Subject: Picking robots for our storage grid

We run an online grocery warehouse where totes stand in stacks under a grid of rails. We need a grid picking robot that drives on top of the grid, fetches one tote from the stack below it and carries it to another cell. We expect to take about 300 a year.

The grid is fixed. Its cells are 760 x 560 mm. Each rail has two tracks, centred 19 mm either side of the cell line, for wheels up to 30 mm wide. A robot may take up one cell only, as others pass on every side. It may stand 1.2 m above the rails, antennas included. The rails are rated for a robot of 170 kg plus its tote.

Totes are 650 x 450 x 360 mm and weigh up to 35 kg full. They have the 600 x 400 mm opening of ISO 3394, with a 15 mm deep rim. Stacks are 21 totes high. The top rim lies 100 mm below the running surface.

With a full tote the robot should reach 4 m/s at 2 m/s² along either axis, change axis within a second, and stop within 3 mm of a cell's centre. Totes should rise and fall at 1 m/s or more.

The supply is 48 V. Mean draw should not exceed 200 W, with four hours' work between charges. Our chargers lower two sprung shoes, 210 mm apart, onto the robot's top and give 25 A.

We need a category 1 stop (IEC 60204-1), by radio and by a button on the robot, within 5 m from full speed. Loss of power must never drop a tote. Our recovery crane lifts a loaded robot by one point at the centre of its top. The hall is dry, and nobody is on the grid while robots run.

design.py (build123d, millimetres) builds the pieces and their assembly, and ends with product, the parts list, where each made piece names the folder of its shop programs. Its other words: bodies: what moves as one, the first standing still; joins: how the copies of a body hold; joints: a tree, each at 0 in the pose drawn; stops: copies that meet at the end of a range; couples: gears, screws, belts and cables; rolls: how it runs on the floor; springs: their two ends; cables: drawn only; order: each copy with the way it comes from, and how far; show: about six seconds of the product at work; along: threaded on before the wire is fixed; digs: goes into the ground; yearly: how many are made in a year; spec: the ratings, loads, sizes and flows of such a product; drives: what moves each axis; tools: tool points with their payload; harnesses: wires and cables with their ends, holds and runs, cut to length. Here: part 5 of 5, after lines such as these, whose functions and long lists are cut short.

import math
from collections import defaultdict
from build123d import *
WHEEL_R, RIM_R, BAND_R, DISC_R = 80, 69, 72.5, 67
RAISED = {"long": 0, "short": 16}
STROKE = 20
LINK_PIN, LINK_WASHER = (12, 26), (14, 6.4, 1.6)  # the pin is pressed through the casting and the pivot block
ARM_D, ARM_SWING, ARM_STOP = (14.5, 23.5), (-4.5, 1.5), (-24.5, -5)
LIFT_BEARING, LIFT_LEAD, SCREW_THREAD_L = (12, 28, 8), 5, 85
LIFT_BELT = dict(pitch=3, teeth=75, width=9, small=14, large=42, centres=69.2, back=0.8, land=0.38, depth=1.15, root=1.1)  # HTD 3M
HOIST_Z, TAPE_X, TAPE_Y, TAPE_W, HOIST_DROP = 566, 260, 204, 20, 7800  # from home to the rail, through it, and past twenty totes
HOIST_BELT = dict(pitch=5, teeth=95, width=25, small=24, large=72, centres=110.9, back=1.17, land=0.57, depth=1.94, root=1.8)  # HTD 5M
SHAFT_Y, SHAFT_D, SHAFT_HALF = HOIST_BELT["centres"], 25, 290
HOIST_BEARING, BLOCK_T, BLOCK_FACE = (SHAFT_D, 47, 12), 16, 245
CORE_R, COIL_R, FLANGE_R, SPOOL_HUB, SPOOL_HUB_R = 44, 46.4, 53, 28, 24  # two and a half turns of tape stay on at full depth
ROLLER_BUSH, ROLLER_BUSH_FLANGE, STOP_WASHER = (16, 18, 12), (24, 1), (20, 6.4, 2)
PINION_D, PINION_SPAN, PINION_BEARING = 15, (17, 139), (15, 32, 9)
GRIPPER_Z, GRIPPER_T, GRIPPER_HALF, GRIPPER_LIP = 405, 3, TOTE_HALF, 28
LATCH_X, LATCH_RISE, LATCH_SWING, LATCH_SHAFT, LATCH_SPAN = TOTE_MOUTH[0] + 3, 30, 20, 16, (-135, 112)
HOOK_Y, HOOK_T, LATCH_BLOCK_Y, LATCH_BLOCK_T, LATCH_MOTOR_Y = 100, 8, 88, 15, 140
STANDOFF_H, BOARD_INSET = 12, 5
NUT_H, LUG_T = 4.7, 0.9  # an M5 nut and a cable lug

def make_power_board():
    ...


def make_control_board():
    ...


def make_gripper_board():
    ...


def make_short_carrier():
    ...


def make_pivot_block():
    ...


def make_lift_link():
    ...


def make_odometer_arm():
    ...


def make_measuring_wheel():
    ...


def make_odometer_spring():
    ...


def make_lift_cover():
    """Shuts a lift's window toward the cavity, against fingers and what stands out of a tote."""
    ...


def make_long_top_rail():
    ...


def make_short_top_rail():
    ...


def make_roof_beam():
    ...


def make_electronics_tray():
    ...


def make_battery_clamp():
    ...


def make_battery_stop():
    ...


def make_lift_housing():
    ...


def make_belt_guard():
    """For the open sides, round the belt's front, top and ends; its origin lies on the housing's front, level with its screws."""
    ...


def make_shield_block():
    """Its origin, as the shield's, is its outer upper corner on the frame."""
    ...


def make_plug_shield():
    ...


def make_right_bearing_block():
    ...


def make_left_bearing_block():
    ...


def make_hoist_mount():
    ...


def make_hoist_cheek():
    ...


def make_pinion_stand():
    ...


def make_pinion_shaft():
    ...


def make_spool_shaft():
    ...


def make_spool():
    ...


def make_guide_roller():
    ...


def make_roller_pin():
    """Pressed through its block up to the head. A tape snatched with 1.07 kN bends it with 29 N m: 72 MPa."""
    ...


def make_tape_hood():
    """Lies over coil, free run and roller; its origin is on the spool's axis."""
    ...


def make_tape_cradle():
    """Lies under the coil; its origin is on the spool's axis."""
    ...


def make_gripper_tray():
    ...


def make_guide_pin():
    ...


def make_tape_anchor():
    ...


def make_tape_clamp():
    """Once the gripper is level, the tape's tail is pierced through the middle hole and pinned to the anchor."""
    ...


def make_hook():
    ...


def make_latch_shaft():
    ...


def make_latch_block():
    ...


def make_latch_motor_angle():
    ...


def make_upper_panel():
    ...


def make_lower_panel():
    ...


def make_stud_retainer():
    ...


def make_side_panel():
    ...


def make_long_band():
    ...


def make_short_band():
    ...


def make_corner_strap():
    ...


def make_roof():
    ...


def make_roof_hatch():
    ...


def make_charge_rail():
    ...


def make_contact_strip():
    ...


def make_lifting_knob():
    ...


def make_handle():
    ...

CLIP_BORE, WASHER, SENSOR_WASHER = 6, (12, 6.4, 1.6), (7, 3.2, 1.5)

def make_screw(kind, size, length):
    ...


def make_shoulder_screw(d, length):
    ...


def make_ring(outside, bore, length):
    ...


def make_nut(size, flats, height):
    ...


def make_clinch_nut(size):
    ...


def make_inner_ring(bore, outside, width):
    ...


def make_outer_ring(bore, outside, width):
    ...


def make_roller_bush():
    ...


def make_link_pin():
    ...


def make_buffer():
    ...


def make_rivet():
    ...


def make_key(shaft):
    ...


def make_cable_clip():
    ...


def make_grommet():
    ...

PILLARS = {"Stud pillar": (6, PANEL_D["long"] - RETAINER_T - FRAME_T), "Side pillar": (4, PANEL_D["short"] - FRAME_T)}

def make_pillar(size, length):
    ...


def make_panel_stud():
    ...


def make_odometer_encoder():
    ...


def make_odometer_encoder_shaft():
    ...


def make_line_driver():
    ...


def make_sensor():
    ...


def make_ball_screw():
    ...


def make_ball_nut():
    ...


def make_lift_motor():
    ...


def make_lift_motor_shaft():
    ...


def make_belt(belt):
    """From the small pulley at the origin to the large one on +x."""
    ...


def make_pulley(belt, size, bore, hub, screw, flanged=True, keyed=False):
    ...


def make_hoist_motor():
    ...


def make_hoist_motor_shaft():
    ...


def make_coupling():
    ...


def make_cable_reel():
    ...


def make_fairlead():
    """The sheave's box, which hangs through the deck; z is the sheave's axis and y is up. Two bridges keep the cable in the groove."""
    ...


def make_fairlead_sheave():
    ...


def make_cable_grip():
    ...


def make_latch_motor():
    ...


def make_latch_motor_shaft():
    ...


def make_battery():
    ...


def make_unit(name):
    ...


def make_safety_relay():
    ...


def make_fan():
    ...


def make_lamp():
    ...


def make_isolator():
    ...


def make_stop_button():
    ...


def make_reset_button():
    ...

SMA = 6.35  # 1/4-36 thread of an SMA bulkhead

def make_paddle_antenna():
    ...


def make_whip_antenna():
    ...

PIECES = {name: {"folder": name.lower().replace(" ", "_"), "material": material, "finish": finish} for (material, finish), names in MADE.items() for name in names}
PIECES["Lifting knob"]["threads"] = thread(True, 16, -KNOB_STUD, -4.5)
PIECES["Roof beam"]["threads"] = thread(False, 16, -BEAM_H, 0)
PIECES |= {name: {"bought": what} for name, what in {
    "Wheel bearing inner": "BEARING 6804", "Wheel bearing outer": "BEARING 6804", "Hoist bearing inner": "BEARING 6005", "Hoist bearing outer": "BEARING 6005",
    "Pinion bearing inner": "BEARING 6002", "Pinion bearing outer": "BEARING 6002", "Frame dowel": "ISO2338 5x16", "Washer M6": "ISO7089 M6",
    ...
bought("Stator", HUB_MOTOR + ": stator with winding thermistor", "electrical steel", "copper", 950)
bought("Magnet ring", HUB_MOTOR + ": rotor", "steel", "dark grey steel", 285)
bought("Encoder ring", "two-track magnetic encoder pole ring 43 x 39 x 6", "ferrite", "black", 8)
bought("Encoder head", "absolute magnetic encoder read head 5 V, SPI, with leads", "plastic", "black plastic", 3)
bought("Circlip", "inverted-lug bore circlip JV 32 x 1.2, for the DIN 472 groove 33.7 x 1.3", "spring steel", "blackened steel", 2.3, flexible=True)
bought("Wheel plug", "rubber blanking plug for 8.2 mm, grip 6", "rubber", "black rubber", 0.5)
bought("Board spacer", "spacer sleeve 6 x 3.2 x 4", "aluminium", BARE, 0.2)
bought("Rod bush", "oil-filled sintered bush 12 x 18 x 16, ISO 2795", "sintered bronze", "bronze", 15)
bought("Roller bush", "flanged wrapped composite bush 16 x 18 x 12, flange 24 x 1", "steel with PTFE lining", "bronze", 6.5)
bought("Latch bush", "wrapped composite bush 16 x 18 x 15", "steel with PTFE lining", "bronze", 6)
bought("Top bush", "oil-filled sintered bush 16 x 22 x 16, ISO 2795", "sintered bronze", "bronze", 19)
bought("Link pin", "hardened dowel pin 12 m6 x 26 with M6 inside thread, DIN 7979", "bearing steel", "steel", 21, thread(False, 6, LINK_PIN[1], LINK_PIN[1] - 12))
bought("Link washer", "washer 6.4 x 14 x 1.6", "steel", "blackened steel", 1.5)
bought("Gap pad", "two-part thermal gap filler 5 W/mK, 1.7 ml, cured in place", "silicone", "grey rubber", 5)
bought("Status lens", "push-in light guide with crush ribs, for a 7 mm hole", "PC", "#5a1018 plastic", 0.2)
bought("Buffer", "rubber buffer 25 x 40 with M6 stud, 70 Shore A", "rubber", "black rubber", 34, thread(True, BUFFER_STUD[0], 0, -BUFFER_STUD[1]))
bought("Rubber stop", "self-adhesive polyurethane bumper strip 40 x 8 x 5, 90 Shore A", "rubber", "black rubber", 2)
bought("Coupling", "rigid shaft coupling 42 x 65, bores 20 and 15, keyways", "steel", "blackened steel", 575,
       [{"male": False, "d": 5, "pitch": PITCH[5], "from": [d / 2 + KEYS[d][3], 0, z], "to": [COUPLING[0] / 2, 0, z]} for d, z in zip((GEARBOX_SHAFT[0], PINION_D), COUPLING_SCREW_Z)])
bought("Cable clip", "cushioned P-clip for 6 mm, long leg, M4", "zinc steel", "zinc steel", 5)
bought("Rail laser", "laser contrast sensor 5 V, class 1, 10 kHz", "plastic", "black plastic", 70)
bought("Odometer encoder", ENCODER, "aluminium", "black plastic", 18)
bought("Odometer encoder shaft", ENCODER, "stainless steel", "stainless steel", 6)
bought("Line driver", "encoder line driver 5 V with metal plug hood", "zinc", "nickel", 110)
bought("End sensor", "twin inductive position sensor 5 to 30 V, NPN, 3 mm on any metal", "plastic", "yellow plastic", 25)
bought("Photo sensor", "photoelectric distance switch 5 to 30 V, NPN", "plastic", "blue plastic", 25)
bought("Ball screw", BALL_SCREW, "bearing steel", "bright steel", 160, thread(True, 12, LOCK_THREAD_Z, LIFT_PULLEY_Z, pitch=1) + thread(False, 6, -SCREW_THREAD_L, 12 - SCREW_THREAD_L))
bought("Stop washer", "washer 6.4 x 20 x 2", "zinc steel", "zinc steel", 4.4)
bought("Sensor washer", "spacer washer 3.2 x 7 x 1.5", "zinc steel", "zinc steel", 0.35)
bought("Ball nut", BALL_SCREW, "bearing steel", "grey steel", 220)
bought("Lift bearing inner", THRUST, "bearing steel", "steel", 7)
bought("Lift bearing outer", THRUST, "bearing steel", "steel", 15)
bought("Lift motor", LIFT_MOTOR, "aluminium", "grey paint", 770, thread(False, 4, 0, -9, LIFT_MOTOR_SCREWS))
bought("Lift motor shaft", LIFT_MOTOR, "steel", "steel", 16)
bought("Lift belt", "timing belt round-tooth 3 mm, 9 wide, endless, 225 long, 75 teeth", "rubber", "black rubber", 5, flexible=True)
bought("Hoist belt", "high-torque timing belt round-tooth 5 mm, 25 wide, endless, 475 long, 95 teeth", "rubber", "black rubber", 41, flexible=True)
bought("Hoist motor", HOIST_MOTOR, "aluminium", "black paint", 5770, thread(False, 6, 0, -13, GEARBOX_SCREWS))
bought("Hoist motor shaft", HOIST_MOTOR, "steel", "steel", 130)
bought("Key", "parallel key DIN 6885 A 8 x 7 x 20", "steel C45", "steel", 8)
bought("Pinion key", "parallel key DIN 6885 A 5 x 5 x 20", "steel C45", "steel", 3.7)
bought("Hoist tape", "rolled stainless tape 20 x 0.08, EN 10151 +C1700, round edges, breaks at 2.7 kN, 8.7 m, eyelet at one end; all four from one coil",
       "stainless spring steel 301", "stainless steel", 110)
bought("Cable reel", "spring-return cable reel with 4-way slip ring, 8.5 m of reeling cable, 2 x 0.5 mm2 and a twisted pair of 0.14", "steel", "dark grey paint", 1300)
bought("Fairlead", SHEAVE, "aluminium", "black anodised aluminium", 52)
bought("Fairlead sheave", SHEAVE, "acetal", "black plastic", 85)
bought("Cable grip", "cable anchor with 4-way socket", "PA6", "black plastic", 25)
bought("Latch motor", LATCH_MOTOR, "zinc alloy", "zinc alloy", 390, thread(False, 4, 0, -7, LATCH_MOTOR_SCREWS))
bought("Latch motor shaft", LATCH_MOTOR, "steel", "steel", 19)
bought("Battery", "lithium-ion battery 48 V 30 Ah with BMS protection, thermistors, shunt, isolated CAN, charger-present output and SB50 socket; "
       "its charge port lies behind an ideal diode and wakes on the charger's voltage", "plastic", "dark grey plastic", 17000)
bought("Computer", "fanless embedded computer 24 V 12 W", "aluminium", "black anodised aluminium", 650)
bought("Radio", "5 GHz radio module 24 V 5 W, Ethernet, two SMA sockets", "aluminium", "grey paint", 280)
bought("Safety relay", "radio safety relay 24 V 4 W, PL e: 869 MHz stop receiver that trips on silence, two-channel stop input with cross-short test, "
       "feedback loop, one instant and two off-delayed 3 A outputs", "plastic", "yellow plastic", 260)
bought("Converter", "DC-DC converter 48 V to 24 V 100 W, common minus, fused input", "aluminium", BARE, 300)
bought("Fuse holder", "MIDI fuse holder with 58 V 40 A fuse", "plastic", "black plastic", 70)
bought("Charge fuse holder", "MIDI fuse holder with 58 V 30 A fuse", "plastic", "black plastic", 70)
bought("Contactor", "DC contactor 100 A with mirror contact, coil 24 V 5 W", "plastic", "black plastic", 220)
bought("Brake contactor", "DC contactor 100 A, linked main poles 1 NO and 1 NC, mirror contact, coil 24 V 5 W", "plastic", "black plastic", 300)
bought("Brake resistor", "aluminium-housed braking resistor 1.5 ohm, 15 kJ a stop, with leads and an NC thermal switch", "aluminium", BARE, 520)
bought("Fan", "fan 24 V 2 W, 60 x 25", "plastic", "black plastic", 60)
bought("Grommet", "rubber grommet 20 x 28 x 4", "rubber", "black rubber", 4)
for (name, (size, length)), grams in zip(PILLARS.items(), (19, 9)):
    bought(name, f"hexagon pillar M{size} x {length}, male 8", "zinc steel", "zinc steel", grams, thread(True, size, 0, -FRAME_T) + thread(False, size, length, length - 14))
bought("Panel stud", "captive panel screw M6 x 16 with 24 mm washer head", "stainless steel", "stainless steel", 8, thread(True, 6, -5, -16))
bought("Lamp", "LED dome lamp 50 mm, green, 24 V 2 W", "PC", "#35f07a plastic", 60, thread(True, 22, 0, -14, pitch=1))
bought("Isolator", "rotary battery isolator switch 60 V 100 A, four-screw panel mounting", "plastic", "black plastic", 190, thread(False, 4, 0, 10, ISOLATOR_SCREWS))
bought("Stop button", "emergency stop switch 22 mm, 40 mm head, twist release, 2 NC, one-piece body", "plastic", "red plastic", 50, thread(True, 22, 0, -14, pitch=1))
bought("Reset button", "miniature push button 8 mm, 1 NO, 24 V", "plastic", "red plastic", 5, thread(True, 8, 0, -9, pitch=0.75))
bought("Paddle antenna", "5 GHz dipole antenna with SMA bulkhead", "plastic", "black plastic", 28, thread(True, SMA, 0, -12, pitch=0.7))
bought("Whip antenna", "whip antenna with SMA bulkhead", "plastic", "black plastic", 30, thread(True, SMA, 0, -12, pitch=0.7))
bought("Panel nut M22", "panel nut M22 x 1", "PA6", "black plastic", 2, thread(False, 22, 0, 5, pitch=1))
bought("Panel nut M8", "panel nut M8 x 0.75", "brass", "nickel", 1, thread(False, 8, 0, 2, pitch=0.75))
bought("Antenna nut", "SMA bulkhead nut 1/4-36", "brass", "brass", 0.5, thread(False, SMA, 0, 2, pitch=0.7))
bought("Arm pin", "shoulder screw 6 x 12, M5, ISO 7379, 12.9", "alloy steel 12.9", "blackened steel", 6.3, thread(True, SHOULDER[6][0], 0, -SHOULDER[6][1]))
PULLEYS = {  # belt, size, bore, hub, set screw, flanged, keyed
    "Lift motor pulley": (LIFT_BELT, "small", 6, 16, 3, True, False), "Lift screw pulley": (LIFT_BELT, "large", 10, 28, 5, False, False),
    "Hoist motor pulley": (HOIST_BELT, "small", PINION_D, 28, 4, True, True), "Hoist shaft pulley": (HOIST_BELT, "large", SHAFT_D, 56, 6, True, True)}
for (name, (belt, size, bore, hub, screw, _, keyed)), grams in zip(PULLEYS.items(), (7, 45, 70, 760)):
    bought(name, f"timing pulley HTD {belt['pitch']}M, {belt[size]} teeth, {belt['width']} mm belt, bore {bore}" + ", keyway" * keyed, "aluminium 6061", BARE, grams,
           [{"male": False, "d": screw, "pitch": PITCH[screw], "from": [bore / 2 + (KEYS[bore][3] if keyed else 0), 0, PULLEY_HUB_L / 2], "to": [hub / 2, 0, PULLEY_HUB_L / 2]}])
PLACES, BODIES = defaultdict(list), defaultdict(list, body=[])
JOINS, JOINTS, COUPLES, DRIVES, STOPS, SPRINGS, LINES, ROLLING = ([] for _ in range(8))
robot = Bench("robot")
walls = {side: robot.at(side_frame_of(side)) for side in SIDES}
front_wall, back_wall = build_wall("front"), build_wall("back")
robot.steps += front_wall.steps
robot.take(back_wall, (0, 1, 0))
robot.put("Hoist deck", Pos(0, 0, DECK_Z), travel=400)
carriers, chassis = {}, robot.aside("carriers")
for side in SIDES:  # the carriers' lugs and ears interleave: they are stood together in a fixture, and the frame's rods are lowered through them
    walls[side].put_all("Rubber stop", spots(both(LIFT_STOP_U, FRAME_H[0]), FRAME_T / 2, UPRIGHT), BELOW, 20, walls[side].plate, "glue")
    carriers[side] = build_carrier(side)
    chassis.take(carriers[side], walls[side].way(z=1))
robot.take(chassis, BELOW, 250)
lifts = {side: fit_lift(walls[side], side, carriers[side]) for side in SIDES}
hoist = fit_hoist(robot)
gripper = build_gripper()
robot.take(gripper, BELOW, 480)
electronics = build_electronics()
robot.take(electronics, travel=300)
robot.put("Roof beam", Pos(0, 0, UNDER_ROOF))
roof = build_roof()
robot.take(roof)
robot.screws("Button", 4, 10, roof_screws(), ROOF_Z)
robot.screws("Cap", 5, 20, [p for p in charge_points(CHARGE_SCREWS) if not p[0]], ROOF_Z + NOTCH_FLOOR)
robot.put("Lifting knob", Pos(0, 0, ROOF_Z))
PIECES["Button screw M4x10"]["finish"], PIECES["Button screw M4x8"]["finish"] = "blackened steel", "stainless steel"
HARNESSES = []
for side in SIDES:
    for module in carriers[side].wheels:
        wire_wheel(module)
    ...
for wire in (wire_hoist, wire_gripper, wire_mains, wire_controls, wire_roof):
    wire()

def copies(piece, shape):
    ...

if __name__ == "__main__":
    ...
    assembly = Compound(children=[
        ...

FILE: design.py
        *copies("Odometer arm", make_odometer_arm()),  # Odometer arm
        *copies("Odometer encoder", make_odometer_encoder()),  # Odometer encoder
        *copies("Odometer encoder shaft", make_odometer_encoder_shaft()),  # Odometer encoder shaft
        *copies("Set screw M3x5", make_screw("Set", 3, 5)),  # Set screw M3x5
        *copies("Measuring wheel", make_measuring_wheel()),  # Measuring wheel
        *copies("Arm pin", make_shoulder_screw(6, 12)),  # Arm pin
        *copies("Odometer spring", make_odometer_spring()),  # Odometer spring
        *copies("Line driver", make_line_driver()),  # Line driver
        *copies("Cable clip", make_cable_clip()),  # Cable clip
        *copies("Cap screw M4x10", make_screw("Cap", 4, 10)),  # Cap screw M4x10
        *copies("Pivot block", make_pivot_block()),  # Pivot block
        *copies("Countersunk screw M5x12", make_screw("Countersunk", 5, 12)),  # Countersunk screw M5x12
        *copies("Lift housing", make_lift_housing()),  # Lift housing
        *copies("Ball screw", make_ball_screw()),  # Ball screw
        *copies("Ball nut", make_ball_nut()),  # Ball nut
        *copies("Stop washer", make_ring(*STOP_WASHER)),  # Stop washer
        *copies("Button screw M6x10", make_screw("Button", 6, 10)),  # Button screw M6x10
        *copies("Lift link", make_lift_link()),  # Lift link
        *copies("Cap screw M5x20", make_screw("Cap", 5, 20)),  # Cap screw M5x20
        *copies("Lift bearing inner", make_inner_ring(*LIFT_BEARING)),  # Lift bearing inner
        *copies("Lift bearing outer", make_outer_ring(*LIFT_BEARING)),  # Lift bearing outer
        *copies("Lift motor", make_lift_motor()),  # Lift motor
        *copies("Lift motor shaft", make_lift_motor_shaft()),  # Lift motor shaft
        *copies("Cap screw M4x20", make_screw("Cap", 4, 20)),  # Cap screw M4x20
        *copies("Lift motor pulley", make_pulley(*PULLEYS["Lift motor pulley"])),  # Lift motor pulley
        *copies("Lift screw pulley", make_pulley(*PULLEYS["Lift screw pulley"])),  # Lift screw pulley
        *copies("Set screw M5x8", make_screw("Set", 5, 8)),  # Set screw M5x8

        *copies("Lift belt", make_belt(LIFT_BELT)),  # Lift belt
        *copies("Link pin", make_link_pin()),  # Link pin
        *copies("Link washer", make_ring(*LINK_WASHER)),  # Link washer
        *copies("Lift cover", make_lift_cover()),  # Lift cover
        *copies("End sensor", make_sensor()),  # End sensor
        *copies("Cap screw M3x20", make_screw("Cap", 3, 20)),  # Cap screw M3x20
        *copies("Short carrier", make_short_carrier()),  # Short carrier
        *copies("Belt guard", make_belt_guard()),  # Belt guard
        *copies("Shield block", make_shield_block()),  # Shield block
        *copies("Plug shield", make_plug_shield()),  # Plug shield
        *copies("Button screw M4x8", make_screw("Button", 4, 8)),  # Button screw M4x8
        *copies("Fairlead", make_fairlead()),  # Fairlead
        *copies("Fairlead sheave", make_fairlead_sheave()),  # Fairlead sheave
        *copies("Cap screw M4x8", make_screw("Cap", 4, 8)),  # Cap screw M4x8
        *copies("Hoist mount", make_hoist_mount()),  # Hoist mount
        *copies("Hoist motor", make_hoist_motor()),  # Hoist motor
        *copies("Hoist motor shaft", make_hoist_motor_shaft()),  # Hoist motor shaft
        *copies("Hoist cheek", make_hoist_cheek()),  # Hoist cheek
        *copies("Coupling", make_coupling()),  # Coupling
        *copies("Pinion shaft", make_pinion_shaft()),  # Pinion shaft
        *copies("Pinion key", make_key(PINION_D)),  # Pinion key
        *copies("Set screw M5x12", make_screw("Set", 5, 12)),  # Set screw M5x12
        *copies("Pinion stand", make_pinion_stand()),  # Pinion stand
        *copies("Pinion bearing inner", make_inner_ring(*PINION_BEARING)),  # Pinion bearing inner
        *copies("Pinion bearing outer", make_outer_ring(*PINION_BEARING)),  # Pinion bearing outer
        *copies("Buffer", make_buffer()),  # Buffer
        *copies("Button screw M6x20", make_screw("Button", 6, 20)),  # Button screw M6x20
        *copies("Hoist motor pulley", make_pulley(*PULLEYS["Hoist motor pulley"])),  # Hoist motor pulley
        *copies("Set screw M4x4", make_screw("Set", 4, 4)),  # Set screw M4x4
        *copies("Cap screw M6x16", make_screw("Cap", 6, 16)),  # Cap screw M6x16
        *copies("Spool shaft", make_spool_shaft()),  # Spool shaft
        *copies("Key", make_key(SHAFT_D)),  # Key
        *copies("Hoist shaft pulley", make_pulley(*PULLEYS["Hoist shaft pulley"])),  # Hoist shaft pulley
        *copies("Left bearing block", make_left_bearing_block()),  # Left bearing block
        *copies("Hoist bearing inner", make_inner_ring(*HOIST_BEARING)),  # Hoist bearing inner
        *copies("Hoist bearing outer", make_outer_ring(*HOIST_BEARING)),  # Hoist bearing outer
        *copies("Guide roller", make_guide_roller()),  # Guide roller
        *copies("Roller bush", make_roller_bush()),  # Roller bush
        *copies("Roller pin", make_roller_pin()),  # Roller pin
        *copies("Tape hood", make_tape_hood()),  # Tape hood
        *copies("Tape cradle", make_tape_cradle()),  # Tape cradle
        *copies("Cap screw M5x35", make_screw("Cap", 5, 35)),  # Cap screw M5x35
        *copies("Spool", make_spool()),  # Spool
        *copies("Countersunk screw M4x10", make_screw("Countersunk", 4, 10)),  # Countersunk screw M4x10
        *copies("Hoist tape", make_ring(2 * COIL_R, 2 * CORE_R, TAPE_W)),  # Hoist tape
        *copies("Right bearing block", make_right_bearing_block()),  # Right bearing block
        *copies("Hoist belt", make_belt(HOIST_BELT)),  # Hoist belt
        *copies("Cable reel", make_cable_reel()),  # Cable reel
        *copies("Photo sensor", make_sensor()),  # Photo sensor
        *copies("Gripper tray", make_gripper_tray()),  # Gripper tray
        *copies("Standoff", make_ring(4.2, 3, STANDOFF_H)),  # Standoff
        *copies("Gripper board", make_gripper_board()),  # Gripper board
        *copies("Cap screw M3x8", make_screw("Cap", 3, 8)),  # Cap screw M3x8
        *copies("Latch shaft", make_latch_shaft()),  # Latch shaft
        *copies("Latch block", make_latch_block()),  # Latch block
        *copies("Latch bush", make_ring(LATCH_SHAFT + 2, LATCH_SHAFT + 0.06, LATCH_BLOCK_T)),  # Latch bush
        *copies("Hook", make_hook()),  # Hook
        *copies("Hook pin", make_ring(4, 0, 30)),  # Hook pin
        *copies("Latch motor angle", make_latch_motor_angle()),  # Latch motor angle
        *copies("Latch motor", make_latch_motor()),  # Latch motor
        *copies("Latch motor shaft", make_latch_motor_shaft()),  # Latch motor shaft
        *copies("Set screw M5x5", make_screw("Set", 5, 5)),  # Set screw M5x5
        *copies("Guide pin", make_guide_pin()),  # Guide pin
        *copies("Tape anchor", make_tape_anchor()),  # Tape anchor
        *copies("Tape clamp", make_tape_clamp()),  # Tape clamp
        *copies("Tape pin", make_ring(4, 0, 20)),  # Tape pin
        *copies("Sensor washer", make_ring(*SENSOR_WASHER)),  # Sensor washer
        *copies("Cable grip", make_cable_grip()),  # Cable grip
        *copies("Electronics tray", make_electronics_tray()),  # Electronics tray
        *copies("Clinch nut M6", make_clinch_nut(6)),  # Clinch nut M6
        *copies("Power board", make_power_board()),  # Power board
        *copies("Control board", make_control_board()),  # Control board
        *copies("Grommet", make_grommet()),  # Grommet
        *copies("Computer", make_unit("Computer")),  # Computer
        *copies("Radio", make_unit("Radio")),  # Radio
        *copies("Converter", make_unit("Converter")),  # Converter
        *copies("Fuse holder", make_unit("Fuse holder")),  # Fuse holder
        *copies("Charge fuse holder", make_unit("Charge fuse holder")),  # Charge fuse holder
        *copies("Contactor", make_unit("Contactor")),  # Contactor
        *copies("Brake contactor", make_unit("Brake contactor")),  # Brake contactor
        *copies("Brake resistor", make_unit("Brake resistor")),  # Brake resistor
        *copies("Safety relay", make_safety_relay()),  # Safety relay
        *copies("Fan", make_fan()),  # Fan
        *copies("Cap screw M4x30", make_screw("Cap", 4, 30)),  # Cap screw M4x30
        *copies("Battery stop", make_battery_stop()),  # Battery stop
        *copies("Battery", make_battery()),  # Battery
        *copies("Battery clamp", make_battery_clamp()),  # Battery clamp
        *copies("Long top rail", make_long_top_rail()),  # Long top rail
        *copies("Short top rail", make_short_top_rail()),  # Short top rail
        *copies("Roof beam", make_roof_beam()),  # Roof beam
        *copies("Roof", make_roof()),  # Roof
        *copies("Roof hatch", make_roof_hatch()),  # Roof hatch
        *copies("Clinch nut M4", make_clinch_nut(4)),  # Clinch nut M4
        *copies("Clinch nut M5", make_clinch_nut(5)),  # Clinch nut M5
        *copies("Charge rail", make_charge_rail()),  # Charge rail
        *copies("Contact strip", make_contact_strip()),  # Contact strip
        *copies("Countersunk screw M5x50", make_screw("Countersunk", 5, 50)),  # Countersunk screw M5x50
        *copies("Nut M5", make_nut(5, 8, NUT_H)),  # Nut M5
        *copies("Cap screw M5x16", make_screw("Cap", 5, 16)),  # Cap screw M5x16
        *copies("Handle", make_handle()),  # Handle
        *copies("Cap screw M5x10", make_screw("Cap", 5, 10)),  # Cap screw M5x10
        *copies("Lamp", make_lamp()),  # Lamp
        *copies("Panel nut M22", make_nut(22, 27, 5)),  # Panel nut M22
        *copies("Isolator", make_isolator()),  # Isolator
        *copies("Stop button", make_stop_button()),  # Stop button
        *copies("Reset button", make_reset_button()),  # Reset button
        *copies("Panel nut M8", make_nut(8, 11, 2)),  # Panel nut M8
        *copies("Whip antenna", make_whip_antenna()),  # Whip antenna
        *copies("Antenna nut", make_nut(SMA, 8, 2)),  # Antenna nut
        *copies("Paddle antenna", make_paddle_antenna()),  # Paddle antenna
        *copies("Lifting knob", make_lifting_knob()),  # Lifting knob
        *copies("Upper panel", make_upper_panel()),  # Upper panel
        *copies("Lower panel", make_lower_panel()),  # Lower panel
        *copies("Stud retainer", make_stud_retainer()),  # Stud retainer
        *copies("Rivet", make_rivet()),  # Rivet
        *copies("Panel stud", make_panel_stud()),  # Panel stud
        *copies("Long band", make_long_band()),  # Long band
        *copies("Side pillar", make_pillar(*PILLARS["Side pillar"])),  # Side pillar
        *copies("Side panel", make_side_panel()),  # Side panel
        *copies("Corner strap", make_corner_strap()),  # Corner strap
        *copies("Short band", make_short_band()),  # Short band
    ])

CELL_X, CELL_Y = 760, 560
Y_TURN = round(math.degrees(CELL_Y / WHEEL_R))


def both_of(names, value):
    return {name: value for name in names}


X_LIFTS, Y_LIFTS, LATCHES = ("front lift", "back lift"), ("right lift", "left lift"), ("right latch", "left latch")
product = {
    "name": "Single-cell grid storage robot",
    "yearly": 300,
    "pieces": PIECES,
    "bodies": BODIES,
    "joins": JOINS,
    "joints": JOINTS,
    "couples": COUPLES,
    "stops": STOPS,
    "springs": SPRINGS,
    "drives": DRIVES,
    # Rails: 48 V, 40 A from the battery through fuse, isolator and two contactors to the power board: a 15 A fuse for each side (XT30, 15 A;
    #   AWG16 silicone, 21 A; 11 A rms over a run-up), 20 A for the hoist (AWG14 silicone, 28 A), 3 A for the precharge.
    #   24 V, 4 A from the converter, ahead of the contactors: control board, safety relay, computer, radio; 1 A for fans, lamp and home sensor;
    #   2 A for the gripper; 1.5 A for the drives' logic, so that encoders, odometers and lasers are read through a stop.
    #   12 V, 5 V and 3.3 V are made on the boards. The roof strips charge the battery at 25 A through a fuse; its BMS opens the port by itself, flat or not.
    # CAN: four buses of twisted pairs: front and back; left and right; hoist, computer and BMS; gripper.
    # Wheel motors and their encoders: the module's drive board, by their own leads; fed by the side's loom.
    # Lift motors, their encoders, brakes and end sensors: the side's third drive board, by their own leads; fed by the side's loom.
    # Rail lasers: the right wheel's board, in the side's loom. Odometers: the left wheel's board, by the odometer cable.
    # Hoist motor with brake and encoder: its built-in drive, by the hoist feed. Home sensor: control board, with the reel's leads.
    # Latch motors, latch sensors, tote sensor: the gripper board, by the latch looms and the sensor's leads.
    # Fans, lamp, reset: control board. Stop button, a channel for each contact, and the radio stop, by the whip: the safety relay.
    # Stop, category 1: the relay's instant output has the wheels ramp down at 2 m/s2 (4 m, 2 s) and the hoist ramp before its brake falls; over a cell both
    #   wheel sets go down. After 3 s its two delayed outputs cut a contactor each, the precharge relay and the gripper. The bridges then short the wheels' windings.
    #   With its coil dead the brake contactor lays the resistor across the bus: if 24 V fails, the drives live on their motors and hold the same ramp into it.
    #   The resistor's thermal switch lies in that coil's feed, and the controller opens both contactors if the chopper stays on.
    # Start: the safety relay closes only while both mirror contacts do; brake contactor and precharge relay close, then the contactor.
    "cables": LINES,
    "harnesses": HARNESSES,
    "rolls": {"along": [1, 0, 0], "wheels": ROLLING},  # on its other four wheels it rolls along y
    "tools": [{"on": gripper.tray, "at": [0, 0, GRIPPER_Z], "payload_kg": 35}],
    "digs": [copy for body in ("gripper", *LATCHES) for copy in BODIES[body]],
    "order": robot.steps,
    "show": [
        {"move": {"roll": CELL_X}, "seconds": 1.3},
        {"move": both_of(Y_LIFTS, -RAISED["short"]) | {"left odometer arm": -ARM_SWING[1]}, "seconds": 0.3},
        {"move": {"hoist": 490, **both_of(LATCHES, -LATCH_SWING)}, "seconds": 1.2},
        {"move": both_of(LATCHES, 0), "seconds": 0.3},
        {"move": {"hoist": 0}, "seconds": 1.2},
        {"move": both_of(X_LIFTS, STROKE), "seconds": 0.3},
        {"move": {f"{side} wheel {n}": s * Y_TURN for side, s in (("right", 1), ("left", -1)) for n in "AB"}, "seconds": 1},
        {"move": both_of(X_LIFTS, 0), "seconds": 0.3},
        {"move": both_of(Y_LIFTS, 0) | {"left odometer arm": 0}, "seconds": 0.3},
        {"move": {"roll": 0}, "light": True, "seconds": 1.3},
    ],
    # the watts are the mean over a duty cycle; the drives draw 1.9 kW while it speeds up
    "spec": {"size": [755, 555, None], "grams": 150000, "volts": 48, "watts": 200, "run_hours": 4},
}
